Machine builders who use servo drives need somewhere to put the energy of a braking motor. The drive switches an external braking resistor across its DC link, and the resistor turns the energy into heat. We need such a resistor in its own guard, for mounting outside the cabinet on a flat, earthed metal surface. It may lie flat or stand upright with one named end down. The site keeps 200 mm free at the sides and 300 mm above. The air is dry, indoor and up to 40 °C. The guard may run hot, but nobody may reach live parts.

One screened cable brings power and earth. A second carries an overheating signal, on which the drive stops the motor. An electrician must be able to connect both on site, and access must need a tool. We expect to buy 2,000 a year.

| Need | Target or limit |
|---|---|
| Resistance, set by the drive | 47 Ω ±10 % |
| Mean braking power, set by the drive | 1,600 W in air of 40 °C |
| Pulses | 890 V DC, up to 1 s each |
| Overheating signal | closed loop, 24 V DC, 2 A; opens at a lasting load between 100 and 150 % |
| Insulation to earth | 2.5 kV AC for one minute |
| Size, all projections included | 720 × 205 × 140 mm at most |
| Mass | 7 kg at most |
| Existing fixing holes | four M6 on 530 × 150 mm |
| Cable entries | M20 for power (2 × 1.5 mm² and earth), M16 for signal (2 × 0.75 mm²) |
| Earth connection | M5 ring lug |
| Protection when mounted and cabled | IP20 |
| Works cost, tooling included | €95 at most |

## Design

**What the drive asks of the wire**

At 890 V, 47 Ω draws 890 / 47 = 18.9 A, or 16.9 kW. A mean of 1,600 W is therefore a duty of 9.5 %, and the rms current is √(1600 / 47) = 5.8 A. The wire must survive the pulse, and the surface must shed the mean. I aim for at most 1 W/cm² of surface.

**Getting rid of 1,600 W**

1. **Two elements side by side, in series.** A single element, wound over 460 mm between the fixings, needs a diameter of 1600 / (π × 46) = 11.1 cm. In a height of 140 mm that leaves about 15 mm above and below for air, guard and insulation. Its terminals would also lie at opposite ends. Two elements in series bring both supply ends to one side, with a short link at the other. Four would double the bands, brackets and rods, against the cost limit.

2. **Hollow ceramic tubes.** Each is cordierite C410, 60 mm outside, 49 mm inside and 500 mm long. Solid cores would add about 2 kg each (943 cm³ at 2.1 g/cm³) and break the 7 kg limit. The bore also takes the tie rod.

3. **Nichrome wire of 1.2 mm, 127 turns a tube.** The length is 127 × π × 61.2 mm = 24.4 m, which at 0.96 Ω/m gives 23.4 Ω, or 46.9 Ω for the pair. Cement covers the wire by 2 mm and makes the coat 66.4 mm across. A 1 s pulse puts 8.4 kJ into 232 g of wire, which warms by at most 81 K even if nothing leaks into the ceramic.

4. **Uneven pitch.** 108 turns lie over 348 mm and carry 680 W: 680 / (π × 6.64 × 34.8) = 0.94 W/cm². The last 19 spread over 80 mm, at 0.72 W/cm², because the overheating switch's band covers the surface there.

**Sensing heat without cooking the switch**

5. **A switch on a band's ear.** I estimate the coat at 395 °C, and the bought bimetal switch opens at 180 °C, so it can't sit on the coat. A stainless band 36 mm wide clamps the rear element. Its inner ear runs on into a seat low between the elements, and a tail beyond the seat sheds heat. The band is earthed, so 76 mm of mica lies under it in the cement, 20 mm past each edge. Two springs of 35 N let the coat and band grow differently.

**Ceramic between steel plates**

6. **Rods through the bores, with springs outside.** A stainless 430 rod outgrows the tube by about 8.5 × 10⁻⁶ × 500 × 350 = 1.5 mm. Nuts tightened hard would leave the tube loose when hot. A coil spring pressed by 6 mm gives 170 N cold and still about 125 N hot. Stainless 304 would outgrow the tube by about 2.6 mm and lose nearly half the force. The springs sit outside the far plate, away from the elements.

7. **Centring brackets.** Prongs hold the bore with 0.4 mm of play, shoulders take the end load through a mica washer, and a finger in a notch stops the tube turning. The terminal tabs therefore keep pointing down.

**A guard that breathes**

8. **Two end plates and one cover.** The cover has 5 mm square holes at 7.5 mm pitch, 44 % open in the field. It has no floor: the mounting surface closes the underside. That saves a panel and leaves the wiring open from below until the unit is mounted. The lower edge stands 11 mm above the surface, which lets air in and keeps a 12.5 mm probe out.

9. **One end plate for both ends.** The cost limit decides this: one die serves 4,000 plates a year, at the price of spare holes in both. It also decides bare galvanised sheet for the guard and box, without paint.

**Where the cables land**

10. **The terminal box goes on the end.** It is 66 mm wide. On top it would pass 140 mm in height, and beside the 185 mm cage it would pass 205 mm in width. On the end the length is 649 mm, and the box stays out of the rising hot air. When upright, this end goes down.

11. **Box, lid and gland plate.** The walls are 103 mm high and 64 mm apart, with ledges turned in. Folded from one sheet they would close round the brake's punch, so the rear wall is a separate piece, spot welded on. The lid hooks into the floor and needs only two screws.

**Making 2,000 a year**

- End plates and centring brackets: progressive dies. The plate's lanced tabs stand 2.25 mm from the flanges, where no brake punch fits.
- Cover: cluster punches, as it has about 3,500 holes; then folded, with the bends along hole rows.
- Box, lid and bands: cut flat and bent; the gland plate stays flat.
- Tubes: extruded, notched green, fired, with the ends ground to length because they space the plates.
- Mica sheet and washers: steel-rule dies.
- Windings: wound on the tubes, with the ends spot welded to the terminal bands.

**Bought parts:** bimetal switch, porcelain terminal blocks, brass glands, silicone grommets, heat-resistant leads and fasteners.

**Order of assembly**

1. Close and weld the terminal bands on the tubes, wind, weld the wire ends, cement and bake. The rear element also gets its mica wrap.
2. Fit the switch band and switch to the rear element.
3. Join the box halves, screw the box to the far plate, and fit blocks and earth stud.
4. Build brackets, rods, washers and elements onto the near plate.
5. Slide the cover in, add the far plate, then tighten the rod nuts over their springs on a flat jig.
6. Bolt the cover to the plates' weld studs from below, then connect the leads from below and in the open box.
7. Fit glands, rating plate and lid.

**Check against the brief**

| Target | Verdict |
|---|---|
| 47 Ω ±10 % | Met by calculation with wire bought to ±5 %: 46.9 Ω cold, 4 % more when hot, so 44.5 to 51.2 Ω against 42.3 to 51.7 Ω |
| 1,600 W at 40 °C | To be tested, lying and upright; 0.94 W/cm² by calculation |
| 890 V, 1 s pulses | Wire met by calculation: 410 + 81 = 491 °C at most, and nichrome stands about 1,200 °C; cement to be tested under repeated pulses |
| Signal opens at 100 to 150 % | To be tested; estimate 115 %, and 103 to 136 % with the surroundings, before the switch's tolerance |
| 24 V, 2 A signal | To be confirmed for DC: switch rated 10 A, terminals 24 A, leads 0.75 mm² |
| 2.5 kV | To be tested |
| 720 × 205 × 140 mm | Met: 649 × 185 × 124 mm with the lid's screw heads |
| 7 kg | Met by calculation: about 6.5 kg, against a catalogue value of 5.8 kg |
| Fixing holes | Met: 6.5 mm slots on 530 × 150 mm |
| Cable entries, M5 earth | Met: M20 gland for 8 to 11 mm, M16 for 5 to 8 mm, M5 × 20 stud. Still to be worked out: the screen's bond, and the box's heat against the cables' rating |
| IP20 | Met only when bolted down and cabled; largest gap 11 mm |
| Tool access | Met: two hexagon screws |
| €95 | Not costed, which must be done before release; served by the common end plate, the missing floor and unpainted sheet |

**Trade-offs and open points**

- The switch answers slowly. It guards against lasting overload, not a shorted braking transistor; the drive's monitoring and a contactor must cover that, and the buyer has yet to confirm both.
- The switch's own tolerance, usually ±5 K or about 5 % of load, could open it below 100 %. The seat must move away from its band, by a distance to be settled in a heat run.
- The cage may pass 200 °C, about the limit of its zinc, so the heat run must show whether it needs aluminised sheet. Nothing seals against water. The brief allows the heat, but a hand on the cage would burn, so the lid, which stays in view whether the unit lies or stands, must carry a lasting hot-surface sign.

I haven't put that sign into the model below yet, and the resistor can't be released without it.

design.py (build123d, millimetres) builds the pieces and their assembly, and ends with product, the parts list, where each made piece names the folder of its shop programs. Its other words: bodies: what moves as one, the first standing still; joins: how the copies of a body hold; after: joints that move first; order: each copy with the way it comes from, and how far; stands: false if it is held, hung or bolted down; mounted: what a wall, door or bench holds; along: threaded on before the wire is fixed; in_place: wound, tied or threaded where it sits; yearly: how many are made in a year; spec: the ratings, loads, sizes and flows of such a product; tools: tool points with their payload; harnesses: wires and cables with their ends, holds and runs, cut to length. Part 1 of 2:

FILE: design.py
from math import cos, radians, sin, sqrt, tan

from build123d import *
from build123d.topology.shape_core import SkipClean


# Sheet: bent at an inside radius of one thickness, unless a radius is named
THICK, THIN = 1.5, 1
CLEAR = {3: 3.4, 4: 4.5, 5: 5.5}  # clearance holes, ISO 273

# End plates
CAGE_L, WIDTH, HEIGHT = 512, 185, 120
FLANGE, FLANGE_Z = 10, 4.5
FOOT_L, FOOT_W, FOOT_R = 19, 175, 7
FIX_X, FIX_Y, SLOT_L, SLOT_W, SLOT_R = 530, 150, 11, 6.5, 1.5  # fixing slots for M6
AXIS_Y, AXIS_Z = 45, 65  # the tubes' axes
SQUARE = 8
BOX_LOW, BOX_HIGH = (25, 28.5), (12.5, 98)  # these round and square holes carry the box on the far plate
LEAD_Y, LEAD_Z, LEAD_HOLE = 9, 21.5, 6.5
INNER_Y, INNER_DZ, PIP_DZ = 12.5, 18, 20
SQUARE_PAIRS = [BOX_HIGH] + [(y, AXIS_Z + s * z) for y, z in ((INNER_Y, INNER_DZ), (77.5, 18), (65, 43)) for s in (-1, 1)]
HOLE_PAIRS = [(AXIS_Y, AXIS_Z, CLEAR[5]), (AXIS_Y, AXIS_Z - PIP_DZ, CLEAR[4]), (AXIS_Y, 99.5, CLEAR[3]), (64.5, 92.5, CLEAR[3]),
              (*BOX_LOW, CLEAR[4]), (LEAD_Y, LEAD_Z, LEAD_HOLE)]
BOND_Y, BOND_Z = 25, 9  # takes an earth screw in the far plate
SINGLE_HOLES = [(0, 93, CLEAR[3]), (11.5, 70, CLEAR[4]), (21, 39.5, CLEAR[3]), (BOND_Y, BOND_Z, CLEAR[4]), (0, 34, 2.5), (0, 24.5, 2.5)]
SQUARES = [(s * y, z) for y, z in SQUARE_PAIRS for s in (-1, 1)]
HOLES = [(s * y, z, d) for y, z, d in HOLE_PAIRS for s in (-1, 1)] + SINGLE_HOLES
ARCH_W, ARCH_LOW, ARCH_TOP, ARCH_CUT, NECK_L, NECK_W = 40, 12.5, 32, 5.5, 9, 2  # the cut round the tongue
WINDOW_W, WINDOW_H, TAB_Y, TAB_DZ = 14, 8, 35.5, 36  # each window is a lanced tab
TAB_IN = 4.5  # from the flange's outside to the tab's middle: the cover slides in between them
# the roots of the tabs: y, z, and the way to the flange
TABS = [(s * TAB_Y, HEIGHT - TAB_IN, 90) for s in (-1, 1)] + [
    (s * (WIDTH / 2 - TAB_IN), AXIS_Z + z, 90 - 90 * s) for s in (-1, 1) for z in (-TAB_DZ, TAB_DZ)]
STUD_Y, STUD_Z, STUD_HOLE = 75, 21, 6  # weld studs inside the plates, which take the cover's ears

# Cover: square holes Qg 5-7.5, with every bend along a row
COVER_T, COVER_PLAY = 1.2, 0.7  # play inside the flanges
COVER_L = CAGE_L - 9  # 1.5 short of each plate's bends, as it grows by 1.2 when hot
COVER_Y, COVER_TOP = WIDTH / 2 - THICK - COVER_PLAY, HEIGHT - THICK - COVER_PLAY
COVER_LOW, COVER_R, COVER_K = 11, 1.5, 0.43
COVER_EAR = 14  # at both ends of each lip; the ears tie and earth the end plates
LIP_Y = STUD_Y - COVER_EAR / 2  # the lips stiffen the lower edges
MESH, PITCH, COLUMNS, TOP_ROWS, SIDE_ROWS = 5, 7.5, 66, 23, 13

# Elements: two windings of 23.5 ohm in series
TUBE_D, TUBE_L, COAT_L = 60, 500, 460
BORE = 49
WOUND_L = 428  # 0.94 W a square centimetre of coat over the close turns
WIRE, TURNS = 1.2, 127  # NiCr 80/20 at 0.96 ohm a metre
OPEN_L, OPEN_TURNS = 80, 19  # the last turns lie wider apart, so that the switch band makes no hot spot
BAND_X, BAND_W, BAND_T = 223, 10, 1
BAND_OPEN = 12  # degrees from the slit to the end of the ring
BAND_SCREW, BAND_EAR = 44, 50  # from the axis
TAB_FACE = BAND_T + 0.02  # from the middle of the welded seam
WIRE_LAP, WIRE_R, WELD_SINK = 8, 2, 0.03  # each end of the wire lies across its band, under two spot welds
LAST_TURN, WIRE_END = WOUND_L / 2 - 0.7, BAND_X - BAND_W / 2 + WIRE_LAP
TURN_R = (TUBE_D + WIRE) / 2
RUN_OFF = sqrt((TURN_R + BAND_T - WELD_SINK) ** 2 - TURN_R ** 2)  # along the tangent, up to the band's face
CEMENT = 2  # over the wire
COAT_D = TUBE_D + 2 * (WIRE + CEMENT)
COLLAR_D, COLLAR_L = COAT_D + 2 * BAND_T, 20  # the coat buries bands and welds

# Switch band: its ears lean toward the middle, and the inner one runs on as the thermostat's seat
SWITCH_X, SWITCH_BAND_W = 174, 36
SWITCH_BAND_T, SWITCH_SCREW, SWITCH_EAR, SWITCH_LEAN = 0.8, 41, 46, 45
EAR_FACE = 4  # from the slit's middle: 4 stays open beside the nuts, for the scatter of the girth
SEAT_DROP = 9.5  # sets the heat path: the switch is near 165 C at rated power in air of 40 C, and opens near 115% of it
SEAT_L, TAIL_L, TAIL_SCREW = 21, 16, 10  # the tail cools the seat and takes its earth lead
BAND_SPRING = dict(wire=1, outer=6, active_coils=6, free_length=14, fitted_length=11)  # 35 N, and 28 N once the band has grown 0.6
WRAP_L, WRAP_T = 76, 0.6  # mica inside the cement, 20 past each side of the earthed band

# Leads, dressed by hand
LINK_X, LINK_Y = 243, 30  # power leads cross clear of the end plates
FORK_X = 205  # the signal leads run on from here in one sleeve, low between the elements
FEED_Z = AXIS_Z - INNER_DZ  # each power lead has a square hole of the far plate to itself

# Tube mounting
MICA_BORE, MICA_T = 48.7, 1
BRACKET_W, PRONG_W, PRONG_L, PRONG_LEAD, PRONG_PLAY = 35, 22, 14, 2, 0.4
BRACKET_Y = sqrt((BORE / 2 - PRONG_PLAY) ** 2 - (PRONG_W / 2) ** 2)
SHOULDER = (CAGE_L - TUBE_L) / 2 - THICK - MICA_T
SPINE_W, SPINE_L, PIP_D, PIP_H = 14, 60, 4, 0.6  # a pip keys the bracket to the end plate
FINGER_Y, FINGER_W, FINGER_L, NOTCH_W, NOTCH_L = 26, 5, 8, 6, 4  # and a finger keys the tube to the bracket
FINGER_ROOT, FINGER_WINDOW = FINGER_Y + 1.5 * THIN, (FINGER_W + 3, FINGER_L + 2)
ROD_L, ROD_THREAD, ROD_IN, COUPLING_L = 525, 14, 8, 20  # M5
ROD_SPRING = dict(wire=2, outer=12, active_coils=5, free_length=24, fitted_length=18)  # 170 N, and 125 N once the rod has grown 1.5

# Terminal box: x counts from the end plate's outer face
BOX_L, BOX_W, BOX_Z = 118, 66, 16
BODY_L, BODY_TOP, FLOOR_Z = BOX_L - THIN - 0.5, HEIGHT - THIN, BOX_Z + THIN
LID_GAP, LID_SCREW_X, LID_SCREW_Y = 1, 58, 27
LEDGE_Y, RELIEF = 26, 1.5  # the ledges leave a straight way down to every terminal screw
NUT_EDGE = 7  # they widen round the clinch nuts
LEDGE_L = LID_SCREW_X + NUT_EDGE
REAR_LEDGE_L = BODY_L - RELIEF  # stiffens the rear wall's free end
FLOOR_Y, LAP_Y = 31, 20  # the rear wall laps under the floor
BACK_LOW, BACK_STEP, BACK_TOP, BACK_NARROW_Y, BACK_WIDE_Y = 20, 56, 114, 19, 6.5  # back flanges
BACK_HOLES = [(*BOX_LOW, CLEAR[4]), (*BOX_HIGH, CLEAR[5])]
HOOK_X, HOOK_W, HOOK_L, HOOK_Z = 107.5, 30, 7, FLOOR_Z + 1  # the lid's foot hooks down through a slot in the floor
HOOK_ROOT, HOOK_SLOT = HOOK_Z + 3, (2, HOOK_W + 1)
GLAND_X, GLAND_PLATE_Z, GLAND_PLATE, GLAND_PLATE_R, GLAND_SCREWS = 90.5, 68, (54, 101), 4, (43, 91)
POWER_Z, POWER_D, SIGNAL_Z, SIGNAL_D, GLAND_PLAY = 45, 20, 102, 16, 0.3  # EN 60423 M20 and M16 x 1.5
OPENING, OPENING_Z = (30, 85), 71.5  # behind the gland plate
RATING, RATING_R, RATING_T, RATING_X, RATING_Z, RATING_SCREW_Z = (52, 26), 2.5, 0.5, 30, 97, 94
WALL_HOLES = [(GLAND_X + i * GLAND_SCREWS[0] / 2, GLAND_PLATE_Z + k * GLAND_SCREWS[1] / 2) for i, k in ((-1, 1), (1, -1), (1, 1), (-1, -1))]
WALL_HOLES.append((RATING_X, RATING_SCREW_Z))
BLOCK_X, SHEET, SHEET_R, SHEET_T = 41, (52, 61), 2, 0.5
POWER_BLOCK = dict(size=(28, 31, 24), pitch=16, insert=7, entry=9)
SIGNAL_BLOCK = dict(size=(24, 21, 18), pitch=11, insert=4.5, entry=6)
POWER_BLOCK_Y, SIGNAL_BLOCK_Y, BLOCK_SEAT, POLE_RECESS = -11.6, 15.6, 12, 5
KEY_Y, KEY_L, KEY_H = 4.5, 18, 7  # a tab lanced from the floor stands between the blocks, so that neither can turn
KEY_SLOT = (KEY_L + 2, 3)  # in the mica
EARTH_X = 97
FLOOR_HOLES = [(BLOCK_X, POWER_BLOCK_Y, CLEAR[3]), (BLOCK_X, SIGNAL_BLOCK_Y, CLEAR[3]), (EARTH_X, 0, CLEAR[5])]

# Glands: heights count from the gland plate
GLAND_THREAD, LOCKNUT_H, SEAL_H = 6, 3, 5
SIGNAL_BARREL, SIGNAL_H, PRESSURE_HEX, SIGNAL_MOUTH = 11.5, 16.5, 3.5, 11.5
SIGNAL_SEAT, PRESSURE_D = 2, 14
JAW_D, JAW_LOW, JAW_TOP, POWER_H, POWER_MOUTH = 25, 3, 10, 12.5, 15.5
POWER_SEAT = -2
SADDLE_L, CLAMP_Y, CLAMP_Z = 8, 10, (JAW_LOW + JAW_TOP) / 2

# Thermostat
THERMOSTAT_CAP = 16.2  # cap's brim
THERMOSTAT_CAP_H = 4.5  # top of the cap's collar
THERMOSTAT_BODY = 15  # body diameter
THERMOSTAT_BODY_H = 13  # top of the body
THERMOSTAT_TOP = 22  # top of the tabs
THERMOSTAT_TAB = 6.3  # tab width
THERMOSTAT_TAB_T = 0.8  # tab thickness
THERMOSTAT_PITCH = 24  # between the screws
THERMOSTAT_HOLE = 3.4  # screw hole
THERMOSTAT_LONG = 32  # length over the bracket
THERMOSTAT_EAR = 0.9  # top of the bracket's ears
THERMOSTAT_TABS = 12  # between the tabs

# Fasteners
HEXAGON = {3: (5.5, 2, 2.4), 4: (7, 2.8, 3.2), 5: (8, 3.5, 4.7)}  # across flats, head, nut: ISO 4017, ISO 4032
JAM_H = 2.5  # ISO 4035 M5
LOCK_T = {3: 0.8, 4: 0.9, 5: 1.2}  # DIN 127 B: split and twice as high when free, drawn pressed flat
WASHER_T, SMALL_WASHER_T, LUG_T = 1, 0.5, 0.8
CLINCH_HOLE = 5.4  # self-clinching nut M4

SIDES = (-1, 1)
UP = (Align.CENTER, Align.CENTER, Align.MIN)


def bent(points, t, radius=None):
    """The section of a bent sheet, from the corners of its middle line."""
    with BuildSketch() as section:
        with BuildLine():
            FilletPolyline(*points, radius=(radius or t) + t / 2)
        trace(line_width=t)
    return section.sketch


def both_sides(points):
    return [(-a, b) for a, b in points] + points[::-1]


def ring(outside, inside, height, align=UP):
    with BuildPart() as part:
        Cylinder(outside / 2, height, align=align)
        Hole(inside / 2)
    return part.part


def sleeve(outside, inside, length):
    return ring(outside, inside, length, Align.CENTER)


def hexagon(flats, height):
    with BuildPart() as part:
        Cylinder(0.58 * flats, height, align=UP)
        chamfer(part.edges().filter_by(GeomType.CIRCLE), 0.05 * flats)
        with BuildSketch():
            RegularPolygon(flats / 2, 6, major_radius=False)
        extrude(amount=height, mode=Mode.INTERSECT)
    return part.part


def lance(width, length, t):
    """A tab that is cut from the sheet on the -x side of its root, and turned up square."""
    with BuildPart() as tab:
        with BuildSketch(Plane.XZ) as section:
            Polygon((-t / 2, 0), (t, 0), (t, t), (t / 2, t), (t / 2, t / 2 + length), (-t / 2, t / 2 + length), align=None)
            fillet([section.vertices().sort_by_distance(corner)[0] for corner in ((-t / 2, 0), (t / 2, t))], t / 3)
        extrude(amount=width / 2, both=True)
    return tab.part


def make_end_plate():
    m, corner = THICK / 2, 2 * THICK
    face_y, face_top = WIDTH / 2 - corner, HEIGHT - corner
    roots, tab = [Location((y, z, 0), (0, 0, way)) for y, z, way in TABS], lance(WINDOW_W, WINDOW_H, THICK)
    with BuildPart() as plate:
        with BuildSketch(Plane.XY.offset(FLANGE_Z)):  # face and side flanges
            add(bent([(FLANGE, m - WIDTH / 2), (m, m - WIDTH / 2), (m, WIDTH / 2 - m), (FLANGE, WIDTH / 2 - m)], THICK))
        extrude(amount=face_top - FLANGE_Z)
        with BuildSketch(Plane.XZ):  # top flange, which reaches over the side flanges
            add(bent([(m, AXIS_Z), (m, HEIGHT - m), (FLANGE, HEIGHT - m)], THICK))
        extrude(amount=face_y, both=True)
        with Locations((corner, 0, HEIGHT)):
            Box(FLANGE - corner, WIDTH, THICK, align=(Align.MIN, Align.CENTER, Align.MAX))
        with BuildSketch(Plane.XZ):  # foot
            add(bent([(m, AXIS_Z), (m, m), (-FOOT_L, m)], THICK))
        extrude(amount=FOOT_W / 2, both=True)
        fillet(plate.edges().filter_by(Axis.Z).group_by(Axis.X)[0], FOOT_R)
        with BuildSketch():
            with Locations(((CAGE_L - FIX_X) / 2, 0)), GridLocations(0, FIX_Y, 1, 2):
                RectangleRounded(SLOT_L, SLOT_W, SLOT_R)
        extrude(amount=THICK, mode=Mode.SUBTRACT)
        with BuildSketch(Plane.YZ):
            with Locations((0, ARCH_LOW)):
                Rectangle(ARCH_W, ARCH_TOP - ARCH_LOW, align=(Align.CENTER, Align.MIN))
                Rectangle(ARCH_W - 2 * ARCH_CUT, ARCH_TOP - ARCH_LOW - ARCH_CUT, align=(Align.CENTER, Align.MIN), mode=Mode.SUBTRACT)
            with Locations((0, ARCH_TOP - ARCH_CUT / 2)):
                Rectangle(NECK_L, ARCH_CUT, mode=Mode.SUBTRACT)
                Rectangle(NECK_L, NECK_W)
            with Locations(SQUARES):
                Rectangle(SQUARE, SQUARE)
            for y, z, d in HOLES:
                with Locations((y, z)):
                    Circle(d / 2)
            with Locations(roots), Locations((THICK, 0)):
                Rectangle(WINDOW_H + THICK, WINDOW_W, align=(Align.MAX, Align.CENTER))
        extrude(amount=THICK, mode=Mode.SUBTRACT)
        with Locations(Plane.YZ), Locations(roots):
            add(tab)
    return plate.part


def mesh_panel(rows):
    hole = Wire.make_rect(MESH, MESH)
    face = Face(Wire.make_rect(COVER_L, rows * PITCH), [place * hole for place in GridLocations(PITCH, PITCH, COLUMNS, rows)])
    return Solid.extrude(face, (0, 0, -COVER_T))


def cover_ear():
    m, x = COVER_T / 2, END_X - THICK - COVER_T / 2
    with BuildPart() as ear:
        with BuildSketch(Plane.XZ):
            add(bent([(COVER_L / 2, COVER_LOW + m), (x, COVER_LOW + m), (x, STUD_Z + COVER_EAR / 2)], COVER_T, COVER_R))
        extrude(amount=COVER_EAR / 2, both=True)
        with Locations(along(x, 0, STUD_Z)):
            Hole(STUD_HOLE / 2, COVER_T)
    return ear.part


def make_cover():
    m, corner = COVER_T / 2, COVER_R + COVER_T
    bend_end = COVER_Y - corner + radians(90) * (COVER_R + COVER_K * COVER_T)
    upper_y = (TOP_ROWS + 1) / 2 * PITCH  # the rows that wrap round the upper and the lower bends
    upper_z = COVER_TOP - corner + bend_end - upper_y
    lower_z = upper_z - (SIDE_ROWS + 1) * PITCH
    lower_y = bend_end + lower_z - COVER_LOW - corner
    side, side_z, ear = mesh_panel(SIDE_ROWS), (upper_z + lower_z) / 2, cover_ear()
    with BuildPart() as bends:
        with BuildSketch(Plane.YZ):
            add(bent(both_sides([(LIP_Y, COVER_LOW + m), (COVER_Y - m, COVER_LOW + m), (COVER_Y - m, COVER_TOP - m)]), COVER_T, COVER_R))
            with Locations((0, side_z)):
                Rectangle(WIDTH, SIDE_ROWS * PITCH, mode=Mode.SUBTRACT)
            with Locations((0, COVER_TOP)):
                Rectangle(TOP_ROWS * PITCH, MESH, mode=Mode.SUBTRACT)
        extrude(amount=COVER_L / 2, both=True)
        with Locations([(0, y, z) for y, z in both_sides([(upper_y, upper_z), (lower_y, lower_z)])]), GridLocations(PITCH, 0, COLUMNS, 1):
            Box(MESH, MESH, MESH, mode=Mode.SUBTRACT)
        with GridLocations(0, 2 * STUD_Y, 1, 2), PolarLocations(0, 2):
            add(ear)
    panels = [up(COVER_TOP) * mesh_panel(TOP_ROWS), *[across(0, s * COVER_Y, side_z, s) * side for s in SIDES]]
    with SkipClean():
        return bends.part.fuse(*panels, glue=True)


def make_tube(length=TUBE_L):
    with BuildPart() as tube:
        add(sleeve(TUBE_D, BORE, length))
        with Locations([(0, FINGER_Y, s * TUBE_L / 2) for s in SIDES]):
            Box(NOTCH_W, TUBE_D - BORE, 2 * NOTCH_L, mode=Mode.SUBTRACT)
    return tube.part


def make_winding():
    with BuildPart() as tail:
        with BuildLine() as path:
            FilletPolyline((-RUN_OFF / 3, TURN_R, LAST_TURN), (-RUN_OFF, TURN_R, LAST_TURN), (-RUN_OFF, TURN_R, WIRE_END), radius=WIRE_R)
        with BuildSketch(Plane(path.line @ 0, z_dir=path.line % 0)):
            Circle(WIRE / 2)
        sweep()
    with BuildPart() as winding:
        add(sleeve(TUBE_D + 2 * WIRE, TUBE_D, WOUND_L))  # one layer of spaced turns, drawn as a plain ring
        add(tail.part)
        add(tail.part, rotation=(0, 180, 0))
    return winding.part


def make_cement_coat():
    """It also runs in between the turns"""
    with BuildPart() as coat:
        Cylinder(COAT_D / 2, COAT_L)
        with Locations([(0, 0, s * (COAT_L - COLLAR_L) / 2) for s in SIDES]):
            Cylinder(COLLAR_D / 2, COLLAR_L)
        Hole(TUBE_D / 2)
        add(make_winding(), mode=Mode.SUBTRACT)
        add([up(s * BAND_X) * make_terminal_band() for s in SIDES], mode=Mode.SUBTRACT)
        with Locations([(0, -TUBE_D / 2, s * BAND_X) for s in SIDES]):  # none runs into the seams
            Box(BAND_T, BAND_W, BAND_W, mode=Mode.SUBTRACT)
    return coat.part


def make_rear_cement_coat():
    """Its second layer closes over the mica wrap, and is struck off round for the switch band."""
    with BuildPart() as coat:
        add(make_cement_coat())
        add(up(SWITCH_X) * sleeve(COLLAR_D, COAT_D - CEMENT, WRAP_L + 2 * CEMENT))
        add(up(SWITCH_X) * make_mica_wrap(), mode=Mode.SUBTRACT)
    return coat.part


def make_mica_wrap():
    return sleeve(TUBE_D + 2 * (WIRE + WRAP_T), TUBE_D + 2 * WIRE, WRAP_L)


def make_mica_washer():
    with BuildPart() as washer:
        add(sleeve(TUBE_D, MICA_BORE, MICA_T))
        Box(NOTCH_W, FINGER_Y + THIN, MICA_T, align=(Align.CENTER, Align.MIN, Align.CENTER), mode=Mode.SUBTRACT)
    return washer.part


def band_corners(d, t, face):
    """On a band's middle line: where the ring ends, and where its tangent meets the ear."""
    r, a, x = (d + t) / 2, radians(BAND_OPEN), face - t / 2
    return (r * sin(a), -r * cos(a)), (x, -r * cos(a) - (r * sin(a) - x) * tan(a))


def band(d, t, width, face, ear, holes, screw, tongue=()):
    """A slit ring with two ears. The ear at -x runs on through the corners of its tongue."""
    end, knee = band_corners(d, t, face)
    corners = [end, knee, (knee[0], -ear)]
    with BuildPart() as part:
        with BuildSketch():
            with BuildLine():
                CenterArc((0, 0), (d + t) / 2, BAND_OPEN - 90, 360 - 2 * BAND_OPEN)
                FilletPolyline(*corners, radius=1.5 * t)
                FilletPolyline(*[(-x, y) for x, y in corners], *tongue, radius=1.5 * t)
            trace(line_width=t)
        extrude(amount=width / 2, both=True)
        with BuildSketch(Plane.YZ), Locations(holes):
            Circle(CLEAR[screw] / 2)
        extrude(amount=face + t, both=True, mode=Mode.SUBTRACT)
    return part.part


TERMINAL_BAND = dict(d=TUBE_D, t=BAND_T, width=BAND_W, face=TAB_FACE, ear=BAND_EAR, holes=[(-BAND_SCREW, 0)], screw=4)
SWITCH_BAND = dict(d=COLLAR_D, t=SWITCH_BAND_T, width=SWITCH_BAND_W, face=EAR_FACE, ear=SWITCH_EAR,
                   holes=[(-SWITCH_SCREW, s * THERMOSTAT_PITCH / 2) for s in (-1, 1)], screw=3)
SEAT = Location((SWITCH_BAND_T / 2 - EAR_FACE, -SWITCH_EAR, 0), SWITCH_LEAN)  # where the inner ear turns down into the seat


def make_terminal_band():
    """The welder's jaws pinch it tight round the tube, whatever its fired girth, and weld the ears into one tab."""
    return band(**TERMINAL_BAND)


def make_switch_band():
    with BuildPart() as part:
        add(band(**SWITCH_BAND, tongue=[(SEAT * Pos(x, -SEAT_L)).position for x in (0, TAIL_L)]))
        with Locations([SEAT * Pos(0, -SEAT_DROP, s * THERMOSTAT_PITCH / 2) * Rot(0, 90, 0) for s in SIDES]):
            Hole(CLEAR[3] / 2, SWITCH_BAND_T)
        with Locations(SEAT * Pos(TAIL_SCREW, -SEAT_L) * Rot(90, 0, 0)):
            Hole(CLEAR[4] / 2, SWITCH_BAND_T)
    return part.part


def coil_spring(wire, outer, fitted_length, **_):
    return ring(outer, outer - 2 * wire, fitted_length)


def make_band_spring():
    return coil_spring(**BAND_SPRING)


def make_rod_spring():
    return coil_spring(**ROD_SPRING)


def make_centring_bracket():
    """Its prongs centre the bore and leave it open to the air; its shoulders bear on the tube's end."""
    m = THIN / 2
    with BuildPart() as bracket:
        with BuildSketch(Plane.XZ):
            add(bent(both_sides([(BRACKET_Y - m, PRONG_L), (BRACKET_Y - m, m)]), THIN))
        extrude(amount=BRACKET_W / 2, both=True)
        with Locations((0, 0, SHOULDER)), GridLocations(0, BRACKET_W + PRONG_W, 1, 2):
            Box(TUBE_D, BRACKET_W, PRONG_L, align=UP, mode=Mode.SUBTRACT)
        chamfer(bracket.edges().filter_by(Axis.X).group_by(Axis.Z)[-1], PRONG_LEAD)
        Box(SPINE_W, SPINE_L, THIN, align=UP)
        with Locations((0, -FINGER_ROOT)):
            Box(*FINGER_WINDOW, THIN, align=(Align.CENTER, Align.MIN, Align.MIN), mode=Mode.SUBTRACT)
        with BuildSketch(Plane.YZ):
            add(bent([(-SPINE_L / 2, m), (-FINGER_Y, m), (-FINGER_Y, FINGER_L)], THIN))
        extrude(amount=FINGER_W / 2, both=True)
        with Locations((0, PIP_DZ, -PIP_H)):  # half sheared
            Cylinder(PIP_D / 2, PIP_H, align=UP)
        with Locations((0, PIP_DZ, THIN)):
            Hole(PIP_D / 2, PIP_H)
        Hole(CLEAR[5] / 2)
    return bracket.part


def make_tie_rod():
    with BuildPart() as rod:
        Cylinder(2.5, ROD_L, align=UP)
        chamfer(rod.edges().filter_by(GeomType.CIRCLE), 0.5)
    return rod.part


def box_side(side, underside, floor_to, ledge, holes):
    """A wall with its share of the floor, a ledge for the lid and a flange for the end plate."""
    m, corner, wall = THIN / 2, 2 * THIN, side * (BOX_W - THIN) / 2
    floor = [(wall, underside + m), (floor_to, underside + m)]
    holes = [*holes, ((LID_SCREW_X, side * LID_SCREW_Y, BODY_TOP), (0, 0, 1), CLINCH_HOLE),
             *[((THIN, side * y, z), (1, 0, 0), d) for y, z, d in BACK_HOLES]]
    with BuildPart() as part:
        with BuildSketch(Plane.YZ.offset(corner)):
            add(bent([(side * LEDGE_Y, BODY_TOP - m), (wall, BODY_TOP - m), *floor], THIN))
        extrude(amount=ledge - corner)
        with BuildSketch(Plane.YZ.offset(ledge)):
            add(bent([(wall, BODY_TOP - THIN), *floor], THIN))
        extrude(amount=BODY_L - ledge)
        with Locations((ledge + RELIEF / 2, 0, BODY_TOP - 2.5 * THIN)):
            Box(RELIEF, BOX_W, 3 * THIN, align=UP, mode=Mode.SUBTRACT)
        with Locations((LID_SCREW_X, side * (LID_SCREW_Y - NUT_EDGE / 2), BODY_TOP - m)):
            Box(2 * NUT_EDGE, NUT_EDGE, THIN)
        for y, z in ((BACK_NARROW_Y, BACK_LOW), (BACK_WIDE_Y, BACK_STEP)):
            with BuildSketch(Plane.XY.offset(z)):  # the back flange also screens the box from the elements
                add(bent([(2 * corner, wall), (m, wall), (m, side * y)], THIN))
            extrude(amount=BACK_TOP - z)
        for at, way, d in holes:
            with Locations(Plane(at, z_dir=way)):
                Hole(d / 2, THIN)
    return part.part


def make_box_body():
    holes = [((x, WALL_Y + THIN, z), (0, 1, 0), CLEAR[4]) for x, z in WALL_HOLES]
    holes += [((x, y, FLOOR_Z), (0, 0, 1), d) for x, y, d in FLOOR_HOLES]
    with BuildPart() as body:
        add(box_side(-1, BOX_Z, FLOOR_Y, LEDGE_L, holes))
        with Locations((GLAND_X, WALL_Y + THIN / 2, OPENING_Z)):
            Box(OPENING[0], THIN, OPENING[1], mode=Mode.SUBTRACT)
        with Locations((HOOK_X, 0, BOX_Z)):
            Box(*HOOK_SLOT, THIN, align=UP, mode=Mode.SUBTRACT)
        with Locations((BLOCK_X, KEY_Y + THIN, BOX_Z)):
            Box(KEY_L, KEY_H + THIN, THIN, align=(Align.CENTER, Align.MAX, Align.MIN), mode=Mode.SUBTRACT)
        add(Location((BLOCK_X, KEY_Y, BOX_Z), 90) * lance(KEY_L, KEY_H, THIN))
    return body.part


def make_box_wall():
    # a piece of its own, as the channel is too deep for the brake
    return box_side(1, BOX_Z - THIN, LAP_Y, REAR_LEDGE_L, [])


def make_lid():
    m = THIN / 2
    with BuildPart() as lid:
        with BuildSketch(Plane.XZ):
            add(bent([(LID_GAP, HEIGHT - m), (BOX_L - m, HEIGHT - m), (BOX_L - m, BOX_Z)], THIN))
        extrude(amount=BOX_W / 2, both=True)
        with Locations((BOX_L - m, 0, BOX_Z)):
            Box(THIN, HOOK_W + 2 * RELIEF, HOOK_ROOT - BOX_Z, align=UP, mode=Mode.SUBTRACT)
        with BuildSketch(Plane.XZ):
            add(bent([(BOX_L - m, HOOK_ROOT), (BOX_L - m, HOOK_Z), (HOOK_X, HOOK_Z), (HOOK_X, HOOK_Z - HOOK_L)], THIN))
        extrude(amount=HOOK_W / 2, both=True)
        with Locations((LID_SCREW_X, 0, HEIGHT)), GridLocations(0, 2 * LID_SCREW_Y, 1, 2):
            Hole(CLEAR[4] / 2, THIN)
    return lid.part


def make_gland_plate():
    with BuildPart() as plate:
        with BuildSketch():
            RectangleRounded(*GLAND_PLATE, GLAND_PLATE_R)
            with GridLocations(*GLAND_SCREWS, 2, 2):
                Circle(CLEAR[4] / 2, mode=Mode.SUBTRACT)
            for z, d in ((POWER_Z, POWER_D), (SIGNAL_Z, SIGNAL_D)):
                with Locations((0, z - GLAND_PLATE_Z)):
                    Circle((d + GLAND_PLAY) / 2, mode=Mode.SUBTRACT)
        extrude(amount=THICK)
    return plate.part


def make_rating_plate():
    with BuildPart() as plate:
        with BuildSketch():
            RectangleRounded(*RATING, RATING_R)
            with Locations((0, RATING_SCREW_Z - RATING_Z)):
                Circle(CLEAR[4] / 2, mode=Mode.SUBTRACT)
        extrude(amount=RATING_T)
    return plate.part


def make_mica_sheet():
    with BuildPart() as sheet:
        with BuildSketch():
            RectangleRounded(*SHEET, SHEET_R)
            with Locations((0, POWER_BLOCK_Y), (0, SIGNAL_BLOCK_Y)):
                Circle(CLEAR[3] / 2, mode=Mode.SUBTRACT)
            with Locations((0, KEY_Y)):
                Rectangle(*KEY_SLOT, mode=Mode.SUBTRACT)
        extrude(amount=SHEET_T)
    return sheet.part


# Bought parts

def hex_screw(d, length):
    with BuildPart() as screw:
        add(hexagon(*HEXAGON[d][:2]))
        with Locations((0, 0, -length)):
            Cylinder(d / 2, length, align=UP)
    return screw.part


def pan_screw(length):
    """ISO 7045 M3."""
    with BuildPart() as screw:
        Cylinder(2.8, 2.4, align=UP)
        fillet(screw.edges().sort_by(Axis.Z)[-1], 1.2)
        chamfer(screw.edges().sort_by(Axis.Z)[0], 0.3)
        with Locations((0, 0, 2.4)), PolarLocations(0, 2, angular_range=180):
            Box(3, 0.7, 2.8, mode=Mode.SUBTRACT)
        with Locations((0, 0, -length)):
            Cylinder(1.5, length, align=UP)
    return screw.part


def nut(d, flats=None, height=None):
    with BuildPart() as part:
        add(hexagon(flats or HEXAGON[d][0], height or HEXAGON[d][2]))
        Hole(d / 2)
    return part.part


def make_clinch_nut():
    with BuildPart() as part:
        Cylinder(3.95, 2, align=UP)
        Cylinder(CLINCH_HOLE / 2, 1.8)
        Hole(2)
    return part.part


def make_weld_stud():
    with BuildPart() as stud:
        Cylinder(2.75, 1, align=UP)
        Cylinder(2, 10, align=UP)
        chamfer(stud.edges().sort_by(Axis.Z)[-1], 0.4)
    return stud.part


def make_flange_nut():
    with BuildPart() as part:  # without the teeth under its flange
        add(hexagon(7, 4.6))
        Cylinder(5, 0.8, align=UP)
        Hole(2)
    return part.part


def grommet(hole, bore, outside):
    with BuildPart() as part:
        Cylinder(outside / 2, 3 * THICK)
        fillet(part.edges().filter_by(GeomType.CIRCLE), 0.7)
        add(sleeve(2 * outside, hole, THICK), mode=Mode.SUBTRACT)
        Hole(bore / 2)
    return part.part


def make_signal_gland():
    with BuildPart() as gland:
        add(hexagon(18, 4))
        Cylinder(8.5, SIGNAL_BARREL, align=UP)
        with Locations((0, 0, -GLAND_THREAD)):
            Cylinder(SIGNAL_D / 2, GLAND_THREAD, align=UP)
        with Locations((0, 0, SIGNAL_BARREL)):
            CounterBoreHole(5, PRESSURE_D / 2, SIGNAL_BARREL - SIGNAL_SEAT)
    return gland.part


def make_pressure_screw():
    with BuildPart() as screw:
        with Locations((0, 0, SIGNAL_SEAT + SEAL_H)):
            Cylinder(PRESSURE_D / 2, SIGNAL_H - SIGNAL_SEAT - SEAL_H, align=UP)
        with Locations((0, 0, SIGNAL_H - PRESSURE_HEX)):
            add(hexagon(15, PRESSURE_HEX))
        Hole(SIGNAL_MOUTH / 2)
    return screw.part


def make_power_gland():
    with BuildPart() as gland:
        add(hexagon(22, JAW_LOW))
        with BuildSketch(Plane.XY.offset(JAW_LOW)):  # fixed jaw
            Circle(JAW_D / 2)
            Rectangle(JAW_D, JAW_D, align=(Align.MAX, Align.CENTER), mode=Mode.SUBTRACT)
        extrude(amount=JAW_TOP - JAW_LOW)
        with BuildSketch(Plane.XY.offset(JAW_TOP)):  # mouth
            Circle(13)
            RegularPolygon(12, 6, major_radius=False, mode=Mode.INTERSECT)
        extrude(amount=POWER_H - JAW_TOP)
        with Locations((0, 0, -GLAND_THREAD)):
            Cylinder(POWER_D / 2, GLAND_THREAD, align=UP)
        with Locations((0, 0, POWER_H)):
            CounterBoreHole(6.5, POWER_MOUTH / 2, POWER_H - POWER_SEAT)
        with Locations(Plane.YZ), Locations((-CLAMP_Y, CLAMP_Z), (CLAMP_Y, CLAMP_Z)):
            Hole(1.5)
    return gland.part


def make_saddle():
    """The power gland's loose jaw, shut as it is sold."""
    with BuildPart() as saddle:
        with BuildSketch(Plane.XY.offset(CLAMP_Z)):
            Rectangle(SADDLE_L, JAW_D, align=(Align.MAX, Align.CENTER))
            with Locations((-SADDLE_L, 0)):
                RectangleRounded(11, 13, 3, mode=Mode.SUBTRACT)
        extrude(amount=3, both=True)
        with Locations(Plane.YZ), Locations((-CLAMP_Y, CLAMP_Z), (CLAMP_Y, CLAMP_Z)):
            Hole(CLEAR[3] / 2)
    return saddle.part


def block(size, pitch, insert, entry):
    """A two-pole porcelain body; the wires enter along x."""
    length, width, height = size
    with BuildPart() as body:
        Box(*size, align=UP)
        fillet(body.edges().filter_by(Axis.Z), 1.5)
        with Locations((0, 0, entry)), GridLocations(0, pitch, 1, 2):
            Box(length, insert, insert, mode=Mode.SUBTRACT)
            with GridLocations(length / 2 - 2, 0, 2, 1):
                Cylinder(0.42 * insert, height, align=UP, mode=Mode.SUBTRACT)
        with Locations((0, 0, height)):
            CounterBoreHole(CLEAR[3] / 2, 3.1, height - BLOCK_SEAT)
    return body.part


def pole(size, pitch, insert, entry):
    """A block's brass insert with its two clamping screws."""
    with BuildPart() as part:
        with Locations((0, 0, entry)):
            Box(size[0] - 2 * POLE_RECESS, insert, insert)
            with GridLocations(size[0] / 2 - 2, 0, 2, 1):
                Cylinder(0.36 * insert, 1.3 * insert, align=UP)
                with Locations((0, 0, 1.3 * insert)):
                    Box(0.7, insert, 2, mode=Mode.SUBTRACT)
            Cylinder(insert / 3, size[0], rotation=(0, 90, 0), mode=Mode.SUBTRACT)
    return part.part


def make_thermostat_body():
    with BuildPart() as body:
        with Locations((0, 0, 0.6)):
            Cylinder(THERMOSTAT_BODY / 2 - 0.4, THERMOSTAT_BODY_H - 0.6, align=(Align.CENTER, Align.CENTER, Align.MIN))
        with Locations((0, 0, THERMOSTAT_CAP_H)):
            Cylinder(THERMOSTAT_BODY / 2, THERMOSTAT_BODY_H - THERMOSTAT_CAP_H, align=(Align.CENTER, Align.CENTER, Align.MIN))
        fillet(body.edges().group_by(Axis.Z)[-1], 0.4)
        with Locations((0, 0, THERMOSTAT_BODY_H)):
            Box(1.6, THERMOSTAT_BODY - 2, 3, align=(Align.CENTER, Align.CENTER, Align.CENTER))  # the rib between the tabs
    return body.part


def make_thermostat_cap():
    with BuildPart() as cap:
        Cylinder(THERMOSTAT_CAP / 2, 1.5, align=(Align.CENTER, Align.CENTER, Align.MIN))
        fillet(cap.edges().group_by(Axis.Z)[0], 0.5)
        Cylinder(THERMOSTAT_BODY / 2 + 0.2, THERMOSTAT_CAP_H, align=(Align.CENTER, Align.CENTER, Align.MIN))  # the collar, crimped on the body
        with Locations((0, 0, 0.6)):
            Cylinder(THERMOSTAT_BODY / 2 - 0.4, THERMOSTAT_CAP_H, align=(Align.CENTER, Align.CENTER, Align.MIN), mode=Mode.SUBTRACT)
    return cap.part


def make_thermostat_bracket():
    a, b, c = THERMOSTAT_CAP / 2 + 0.3, THERMOSTAT_CAP / 2 + 1.1, THERMOSTAT_LONG / 2
    with BuildPart() as bracket:
        with BuildSketch(Plane.XZ):  # seen from the side: the ring lies on the brim, the ears step down to the surface
            with BuildLine():
                Polyline((-c, 0.1), (-b, 0.1), (-a, 1.5), (a, 1.5), (b, 0.1), (c, 0.1), (c, 0.9), (b + 0.3, 0.9), (a + 0.3, 2.3), (-a - 0.3, 2.3), (-b - 0.3, 0.9), (-c, 0.9), close=True)
            make_face()
        extrude(amount=15, both=True)
        with BuildSketch():
            with BuildSketch(mode=Mode.PRIVATE) as rounds:
                Circle(THERMOSTAT_CAP / 2 + 1.6)
                with Locations((-THERMOSTAT_PITCH / 2, 0), (THERMOSTAT_PITCH / 2, 0)):
                    Circle((THERMOSTAT_LONG - THERMOSTAT_PITCH) / 2)
            make_hull(rounds.sketch.edges())
            Circle(THERMOSTAT_BODY / 2 + 0.35, mode=Mode.SUBTRACT)
            with Locations((-THERMOSTAT_PITCH / 2, 0), (THERMOSTAT_PITCH / 2, 0)):
                Circle(THERMOSTAT_HOLE / 2, mode=Mode.SUBTRACT)
        extrude(amount=5, mode=Mode.INTERSECT)
    return bracket.part


def make_thermostat_tabs():
    with BuildPart() as tabs:
        for s in (-1, 1):
            with Locations((s * 3.9, 0, THERMOSTAT_BODY_H + THERMOSTAT_TAB_T / 2)):
                Box(5, THERMOSTAT_TAB, THERMOSTAT_TAB_T)
            with Locations((s * 3.4, 0, THERMOSTAT_BODY_H)):
                Cylinder(1.5, 1.5, align=(Align.CENTER, Align.CENTER, Align.MIN))  # rivet
            with Locations((s * (6.4 - THERMOSTAT_TAB_T / 2), 0, THERMOSTAT_BODY_H)):
                Box(THERMOSTAT_TAB_T, THERMOSTAT_TAB, THERMOSTAT_TOP - THERMOSTAT_BODY_H, align=(Align.CENTER, Align.CENTER, Align.MIN))
            with Locations(Location((s * 6, 0, THERMOSTAT_TOP - 4), (0, 90, 0))):
                Cylinder(0.9, 3, mode=Mode.SUBTRACT)  # the receptacle snaps in this hole
        chamfer(tabs.edges().group_by(Axis.Z)[-1].filter_by(Axis.X), 1)
    return tabs.part


# Places
END_X, WALL_Y = CAGE_L / 2, -BOX_W / 2
LUG_Z, BLOCK_Z = AXIS_Z - BAND_SCREW, FLOOR_Z + SHEET_T


def along(x, y, z=AXIS_Z, way=1):
    """A place whose z runs along the tubes and whose y points up."""
    return Plane((x, y, z), x_dir=(0, way, 0), z_dir=(way, 0, 0)).location


def across(x, y, z, way=-1):
    """A place whose z runs across the tubes."""
    return Plane((x, y, z), x_dir=(1, 0, 0), z_dir=(0, way, 0)).location


def up(z):
    return Pos(0, 0, z)

SWITCH_PLACE = along(SWITCH_X, AXIS_Y) * Rot(0, 0, -SWITCH_LEAN)
_, SEAT_Y, SEAT_Z = (SWITCH_PLACE * SEAT).position
SWITCH_Y, SWITCH_Z = SEAT_Y - SWITCH_BAND_T / 2, SEAT_Z - SEAT_DROP
PLATE_LUG, BAND_LUG = [END_X - THICK, -BOND_Y, BOND_Z], [SWITCH_X, SEAT_Y + TAIL_SCREW, SEAT_Z - SEAT_L + SWITCH_BAND_T / 2]


if __name__ == "__main__":
    end_plate, tube, winding = make_end_plate(), make_tube(), make_winding()
    terminal_band, bracket, mica_washer, tie_rod = make_terminal_band(), make_centring_bracket(), make_mica_washer(), make_tie_rod()
    screw, nut3, nut4, nut5, jam = hex_screw(4, 8), nut(3), nut(4), nut(5), nut(5, height=JAM_H)
    lock3, lock4, lock5, washer5 = ring(6.2, 3.1, LOCK_T[3]), ring(7.6, 4.1, LOCK_T[4]), ring(9.2, 5.1, LOCK_T[5]), ring(10, 5.3, WASHER_T)
    flip, box, nut5_h = Rot(180, 0, 0), Pos(END_X, 0, 0), HEXAGON[5][2]
    tubes = [along(0, s * AXIS_Y) for s in SIDES]
    ends = [along(0, s * AXIS_Y, way=e) for s in SIDES for e in SIDES]
    couplings = [place * up(THICK + THIN + LOCK_T[5] - END_X) for place in tubes]
    rod_ends = [place * up(END_X + ROD_SPRING["fitted_length"]) for place in tubes]
    studs = [along(e * (END_X - THICK), s * STUD_Y, STUD_Z, -e) for e in SIDES for s in SIDES]
    ears = [across(e * BAND_X, s * AXIS_Y, LUG_Z, -s) for s in SIDES for e in SIDES]
    switch = across(SWITCH_X, SWITCH_Y, SWITCH_Z)
    posts = [switch * Pos(s * THERMOSTAT_PITCH / 2, 0, 0) * flip for s in SIDES]
    clamps = [SWITCH_PLACE * Pos(0, y, z) * Rot(0, 90, 0) for y, z in SWITCH_BAND["holes"]]
    clamp_heads = [place * up(EAR_FACE + BAND_SPRING["fitted_length"]) for place in clamps]
    power_gland = box * across(GLAND_X, WALL_Y - THICK, POWER_Z) * Rot(0, 0, 180)  # its screws face away from the cage
    signal_gland = box * across(GLAND_X, WALL_Y - THICK, SIGNAL_Z)
    power_block, signal_block = (box * Pos(BLOCK_X, y, BLOCK_Z) for y in (POWER_BLOCK_Y, SIGNAL_BLOCK_Y))
    earth = box * Pos(EARTH_X, 0, FLOOR_Z)
    earth_steps = [earth, earth * up(LOCK_T[5] + nut5_h + 2 * WASHER_T)]
    low_seats, high_seats = ([box * along(-THICK, s * y, z, -1) for s in SIDES] for y, z in (BOX_LOW, BOX_HIGH))
    bolted = [*[(place, THICK + THIN) for place in low_seats],  # seat and grip: box, gland plate, rating plate
              *[(box * across(x, WALL_Y - THICK, z), THICK + THIN) for x, z in WALL_HOLES[:2]],
              (box * across(RATING_X, WALL_Y - RATING_T, RATING_SCREW_Z), RATING_T + THIN)]
    lid_seats = [box * Pos(LID_SCREW_X, s * LID_SCREW_Y, HEIGHT) for s in SIDES]
    seats = [place for place, grip in bolted] + lid_seats
    bonds = [(along(*PLATE_LUG, -1), THICK), (Pos(*BAND_LUG), SWITCH_BAND_T)]
    small_seats = [*[place * up(SWITCH_BAND_T) for place in posts],
                   *[place * flip * up(SHEET_T + THIN) for place in (power_block, signal_block)]]
    assembly = Compound(children=[
        Pos(-END_X, 0, 0) * end_plate,  # End plate-1
        box * Rot(0, 0, 180) * end_plate,  # End plate-2
        Location() * make_cover(),  # Cover-1
        *[place * make_weld_stud() for place in studs],  # Weld stud
        *[place * up(COVER_T) * make_flange_nut() for place in studs],  # Flange nut
        *[place * tube for place in tubes],  # Tube
        *[place * winding for place in tubes],  # Winding
        tubes[0] * make_cement_coat(),  # Cement coat-1
        tubes[1] * make_rear_cement_coat(),  # Rear cement coat-1
        *[place * up(BAND_X) * terminal_band for place in ends],  # Terminal band
        *[place * flip * up(TAB_FACE) * hex_screw(4, 10) for place in ears],  # Band screw
        *[place * up(TAB_FACE + LUG_T) * ring(9, 4.3, WASHER_T) for place in ears],  # Band washer
        *[place * up(TAB_FACE + LUG_T + WASHER_T) * nut4 for place in ears],  # Band nut
        along(SWITCH_X, AXIS_Y) * make_mica_wrap(),  # Mica wrap-1
        SWITCH_PLACE * make_switch_band(),  # Switch band-1
        switch * Rot(0, 0, 90) * make_thermostat_body(),  # Thermostat body-1
        switch * make_thermostat_cap(),  # Thermostat cap-1
        switch * make_thermostat_bracket(),  # Thermostat bracket-1
        switch * Rot(0, 0, 90) * make_thermostat_tabs(),  # Thermostat tabs-1
        *[place * flip * up(THERMOSTAT_EAR) * pan_screw(6) for place in posts],  # Switch screw
        *[place * up(EAR_FACE) * make_band_spring() for place in clamps],  # Band spring
        *[place * ring(7, 3.2, SMALL_WASHER_T) for place in clamp_heads],  # Washer M3
        *[place * up(SMALL_WASHER_T) * pan_screw(30) for place in clamp_heads],  # Clamp screw
        *[place * lock3 for place in small_seats],  # Lock washer M3
        *[place * up(LOCK_T[3]) * nut3 for place in small_seats],  # Nut M3
        *[place * flip * up(EAR_FACE - z) * nut3 for z in (SWITCH_BAND_T + HEXAGON[3][2], 0) for place in clamps],  # Nut M3
        *[place * up((TUBE_L + MICA_T) / 2) * mica_washer for place in ends],  # Mica washer
        *[place * up(END_X - THICK) * flip * bracket for place in ends],  # Centring bracket
        *[place * flip * up(END_X) * hex_screw(5, 12) for place in tubes],  # Rod screw
        *[place * nut(5, height=COUPLING_L) for place in couplings],  # Coupling nut
        *[place * up(COUPLING_L) * jam for place in couplings],  # Jam nut
        *[place * up(COUPLING_L - ROD_IN) * tie_rod for place in couplings],  # Tie rod
        *[place * up(END_X) * make_rod_spring() for place in tubes],  # Rod spring
        *[place * up(WASHER_T) * nut5 for place in rod_ends],  # Nut M5
        *[place * up(WASHER_T + nut5_h) * jam for place in rod_ends],  # Jam nut
        *[box * along(-THICK / 2, s * INNER_Y, FEED_Z) * grommet(SQUARE, 2.8, 12) for s in SIDES],  # Power grommet
        box * along(-THICK / 2, LEAD_Y, LEAD_Z) * grommet(LEAD_HOLE, 4.4, 9.5),  # Grommet-1
        box * make_box_body(),  # Box body-1
        box * make_box_wall(),  # Box wall-1
        box * make_lid(),  # Lid-1
        box * across(GLAND_X, WALL_Y, GLAND_PLATE_Z) * make_gland_plate(),  # Gland plate-1
        box * across(RATING_X, WALL_Y, RATING_Z) * make_rating_plate(),  # Rating plate-1
        *[place * ring(15, 5.3, WASHER_T) for place in high_seats + rod_ends],  # Large washer
        *[place * up(WASHER_T + LOCK_T[5]) * hex_screw(5, 12) for place in high_seats],  # Box screw
        *[place * lock4 for place in seats],  # Lock washer M4
        *[place * up(LOCK_T[4]) * screw for place in seats],  # Screw M4
        *[place * flip * up(grip) * nut4 for place, grip in bolted],  # Nut M4
        *[place * flip * up(2 * THIN) * make_clinch_nut() for place in lid_seats],  # Clinch nut
        *[place * flip * up(grip) * screw for place, grip in bonds],  # Earth screw
        *[place * up(LUG_T) * lock4 for place, grip in bonds],  # Lock washer M4
        *[place * up(LUG_T + LOCK_T[4]) * nut4 for place, grip in bonds],  # Nut M4
        power_gland * make_power_gland(),  # Power gland-1
        power_gland * make_saddle(),  # Power gland saddle-1
        *[power_gland * along(-SADDLE_L, s * CLAMP_Y, CLAMP_Z, -1) * pan_screw(12) for s in SIDES],  # Saddle screw
        power_gland * up(POWER_SEAT) * ring(POWER_MOUTH, 11, SEAL_H),  # Power gland seal-1
        power_gland * flip * up(THICK) * nut(POWER_D, 24, LOCKNUT_H),  # Locknut M20-1
        signal_gland * make_signal_gland(),  # Signal gland-1
        signal_gland * make_pressure_screw(),  # Signal gland nut-1
        signal_gland * up(SIGNAL_SEAT) * ring(PRESSURE_D, 8, SEAL_H),  # Signal gland seal-1
        signal_gland * flip * up(THICK) * nut(SIGNAL_D, 19, LOCKNUT_H),  # Locknut M16-1
        box * Pos(BLOCK_X, 0, FLOOR_Z) * make_mica_sheet(),  # Mica sheet-1
        power_block * block(**POWER_BLOCK),  # Power block-1
        *[power_block * Pos(0, s * POWER_BLOCK["pitch"] / 2, 0) * pole(**POWER_BLOCK) for s in SIDES],  # Power terminal
        signal_block * block(**SIGNAL_BLOCK),  # Signal block-1
        *[signal_block * Pos(0, s * SIGNAL_BLOCK["pitch"] / 2, 0) * pole(**SIGNAL_BLOCK) for s in SIDES],  # Signal terminal
        *[place * up(BLOCK_SEAT) * pan_screw(18) for place in (power_block, signal_block)],  # Block screw
        earth * flip * up(THIN) * hex_screw(5, 20),  # Earth stud-1
        *[place * lock5 for place in earth_steps],  # Lock washer M5
        *[place * up(LOCK_T[5]) * nut5 for place in earth_steps],  # Nut M5
        *[earth * up(LOCK_T[5] + nut5_h + z) * washer5 for z in (0, WASHER_T)],  # Washer M5
        *[place * up(WASHER_T) * lock5 for place in high_seats],  # Lock washer M5
        *[place * flip * lock5 for place in couplings],  # Lock washer M5
        *[place * flip * up(THICK + THIN) * nut5 for place in high_seats],  # Nut M5
    ])

X, Y, Z, NEG_X, NEG_Y, NEG_Z = [1, 0, 0], [0, 1, 0], [0, 0, 1], [-1, 0, 0], [0, -1, 0], [0, 0, -1]


def made(name, material, finish, **more):
    return {name: {"folder": name.lower().replace(" ", "_"), "material": material, "finish": finish, **more}}


def unit(name, material, finish, grams, **more):
    return {"bought": name, "material": material, "finish": finish, "grams": grams, **more}


def thread(d, pitch, start, end, male=False):
    return {"male": male, "d": d, "pitch": pitch, "from": [0, 0, start], "to": [0, 0, end]}


def put(piece, numbers, way, travel=30, also=()):
    return {"put": [*[f"{piece}-{n}" for n in numbers], *also], "from": way, "travel": travel}


def element(n, *coats):
    """The cement is spread on the turning tube, dried and baked"""
    return [{"put": [f"Tube-{n}"]}, put("Terminal band", [2 * n - 1], NEG_X, 40), put("Terminal band", [2 * n], X, 40),
            *[{"put": [copy], "in_place": "wound"} for copy in (f"Winding-{n}", *coats[:-1])], {"put": [coats[-1]], "in_place": "poured"}]


def lug(n, side, end):
    return {"on": f"Band screw-{n}", "by": "ring M4", "at": [end * BAND_X, side * (AXIS_Y - TAB_FACE), LUG_Z],
            "out": [end, 0, 0], "row": [0, -side, 0]}


def ferrule(copy, y, side, size, pitch, insert, entry):
    return {"on": copy, "by": "ferrule", "at": [END_X + BLOCK_X - size[0] / 2 + POLE_RECESS, y + side * pitch / 2, BLOCK_Z + entry], "out": NEG_X}


def receptacle(side):
    return {"on": "Thermostat tabs-1", "by": "flag 6.3", "out": X, "row": Y,
            "at": [SWITCH_X + THERMOSTAT_TAB / 2, SWITCH_Y - THERMOSTAT_TOP + 4, SWITCH_Z + side * THERMOSTAT_TABS / 2]}


def grip(copy, y, z):
    return {"by": copy, "at": [END_X - THICK / 2, y, z], "along": X}


def power_lead(n, side, in_box):
    way = [[LINK_X, side * LINK_Y, LUG_Z + 2], [LINK_X, side * (INNER_Y + 3), FEED_Z - 10]]
    return {"name": f"RB{n}", "after": "Band screw-4", "holds": {"wall": grip(f"Power grommet-{n}", side * INNER_Y, FEED_Z)},
            "ends": {"cage": lug(2 * n, side, 1), "box": ferrule(f"Power terminal-{n}", POWER_BLOCK_Y, side, **POWER_BLOCK)},
            "runs": [{"via": ["cage", 56, *way, "wall", in_box, "box"], "dressed": True}], "wires": [[f"RB{n}", "box.1", "cage.1", *POWER_WIRE]]}


GALVANISED, AMBER, DARK = "galvanised steel DX51D", "#d08a28", "#2c2c2e"
STAINLESS = "stainless steel 430"  # where it is too hot for zinc; it outgrows the ceramic by half as much as 304
SPRING_STEEL = "stainless spring steel 301"
THERMOSTAT = "ceramic bimetal disc thermostat, 180 C, opens when hot, 10 A"
POWER_GLAND = "brass cable gland M20 x 1.5 with two-screw saddle clamp, cable 8 to 11 mm"
SIGNAL_GLAND = "brass cable gland M16 x 1.5 with pressure screw, cable 5 to 8 mm"
POWER_TERMINALS = "porcelain terminal block, 2 poles, 10 mm2, 1000 V, 57 A"
SIGNAL_TERMINALS = "porcelain terminal block, 2 poles, 4 mm2, 450 V, 24 A"
OHMS, WATTS, VOLTS, AMPS = 47, 1600, 890, 5.8
HOT_WIRE = "mica and glass insulated, 450 C, 1000 V"  # on nickel-clad copper
POWER_WIRE, SIGNAL_WIRE = (f"1.5 mm2 black {HOT_WIRE}", AMPS), (f"0.75 mm2 white {HOT_WIRE}", 2)

product = {
    "name": "Caged braking resistor, 1600 W, 47 ohm",
    "yearly": 2000,
    "pieces": {
        **made("End plate", GALVANISED, "zinc steel"),
        **made("Cover", GALVANISED, "zinc steel"),
        **made("Tube", "ceramic C410", f"{AMBER} ceramic"),
        **made("Winding", "nichrome", "stainless steel", flexible=True),
        **made("Cement coat", "cement", f"{DARK} cement"),
        **made("Rear cement coat", "cement", f"{DARK} cement"),
        **made("Terminal band", STAINLESS, "stainless steel"),
        **made("Mica wrap", "insulation winding", f"{AMBER} mica"),  # glass-backed mica tape
        **made("Switch band", STAINLESS, "stainless steel", flexible=True),
        **made("Band spring", SPRING_STEEL, "stainless steel"),
        **made("Rod spring", SPRING_STEEL, "stainless steel"),
        **made("Mica washer", "mica sheet", f"{AMBER} mica"),
        **made("Centring bracket", GALVANISED, "zinc steel"),
        **made("Tie rod", STAINLESS, "stainless steel"),
        **made("Box body", GALVANISED, "zinc steel"),
        **made("Box wall", GALVANISED, "zinc steel"),
        **made("Lid", GALVANISED, "zinc steel"),
        **made("Gland plate", GALVANISED, "zinc steel"),
        **made("Rating plate", "aluminium 5052-H32", "#3030b4 paint"),
        **made("Mica sheet", "mica sheet", "#b89a6a mica"),
        "Thermostat cap": unit(THERMOSTAT, "aluminium", "aluminium", 0.8),
        "Thermostat bracket": unit(THERMOSTAT, "stainless steel", "stainless steel", 1.5),
        "Thermostat body": unit(THERMOSTAT, "steatite ceramic", "white ceramic", 4.2),
        "Thermostat tabs": unit(THERMOSTAT, "nickel-plated steel", "nickel", 1.4),
        "Power gland": unit(POWER_GLAND, "brass", "nickel", 26, threads=[
            thread(POWER_D, 1.5, 0, -GLAND_THREAD, True),
            *[{"male": False, "d": 3, "pitch": 0.5, "from": [0, y, CLAMP_Z], "to": [6, y, CLAMP_Z]} for y in (-CLAMP_Y, CLAMP_Y)]]),
        "Power gland saddle": unit(POWER_GLAND, "brass", "nickel", 5.5),
        "Power gland seal": unit(POWER_GLAND, "silicone", "black rubber", 0.6),
        "Locknut M20": unit("thin panel nut M20x1.5, hexagon 24, 3 thick, brass", "brass", "nickel", 4, threads=[thread(POWER_D, 1.5, 0, LOCKNUT_H)]),
        "Signal gland": unit(SIGNAL_GLAND, "brass", "nickel", 16, threads=[
            thread(SIGNAL_D, 1.5, 0, -GLAND_THREAD, True), thread(PRESSURE_D, 1, SIGNAL_BARREL, SIGNAL_SEAT)]),
        "Signal gland nut": unit(SIGNAL_GLAND, "brass", "nickel", 5, threads=[
            thread(PRESSURE_D, 1, SIGNAL_H - PRESSURE_HEX, SIGNAL_SEAT + SEAL_H, True)]),
        "Signal gland seal": unit(SIGNAL_GLAND, "silicone", "black rubber", 0.6),
        "Locknut M16": unit("thin panel nut M16x1.5, hexagon 19, 3 thick, brass", "brass", "nickel", 3, threads=[thread(SIGNAL_D, 1.5, 0, LOCKNUT_H)]),
        "Power block": unit(POWER_TERMINALS, "porcelain", "white ceramic", 36),
        "Power terminal": unit(POWER_TERMINALS, "brass", "nickel", 7),
        "Signal block": unit(SIGNAL_TERMINALS, "porcelain", "white ceramic", 14),
        "Signal terminal": unit(SIGNAL_TERMINALS, "brass", "nickel", 2),
        "Grommet": unit("silicone grommet for a 6.5 mm hole, bore 4.4, 1.5 mm panel", "silicone", "black rubber", 0.2),
        "Power grommet": unit("silicone grommet for an 8 mm hole, bore 2.8, 1.5 mm panel", "silicone", "black rubber", 0.4),
        "Weld stud": unit("weld stud M4 x 10, ISO 13918 PT, steel 4.8, copper plated", "mild steel S235", "copper plated steel", 0.88,
                          threads=[thread(4, 0.7, 2, 10, True)]),
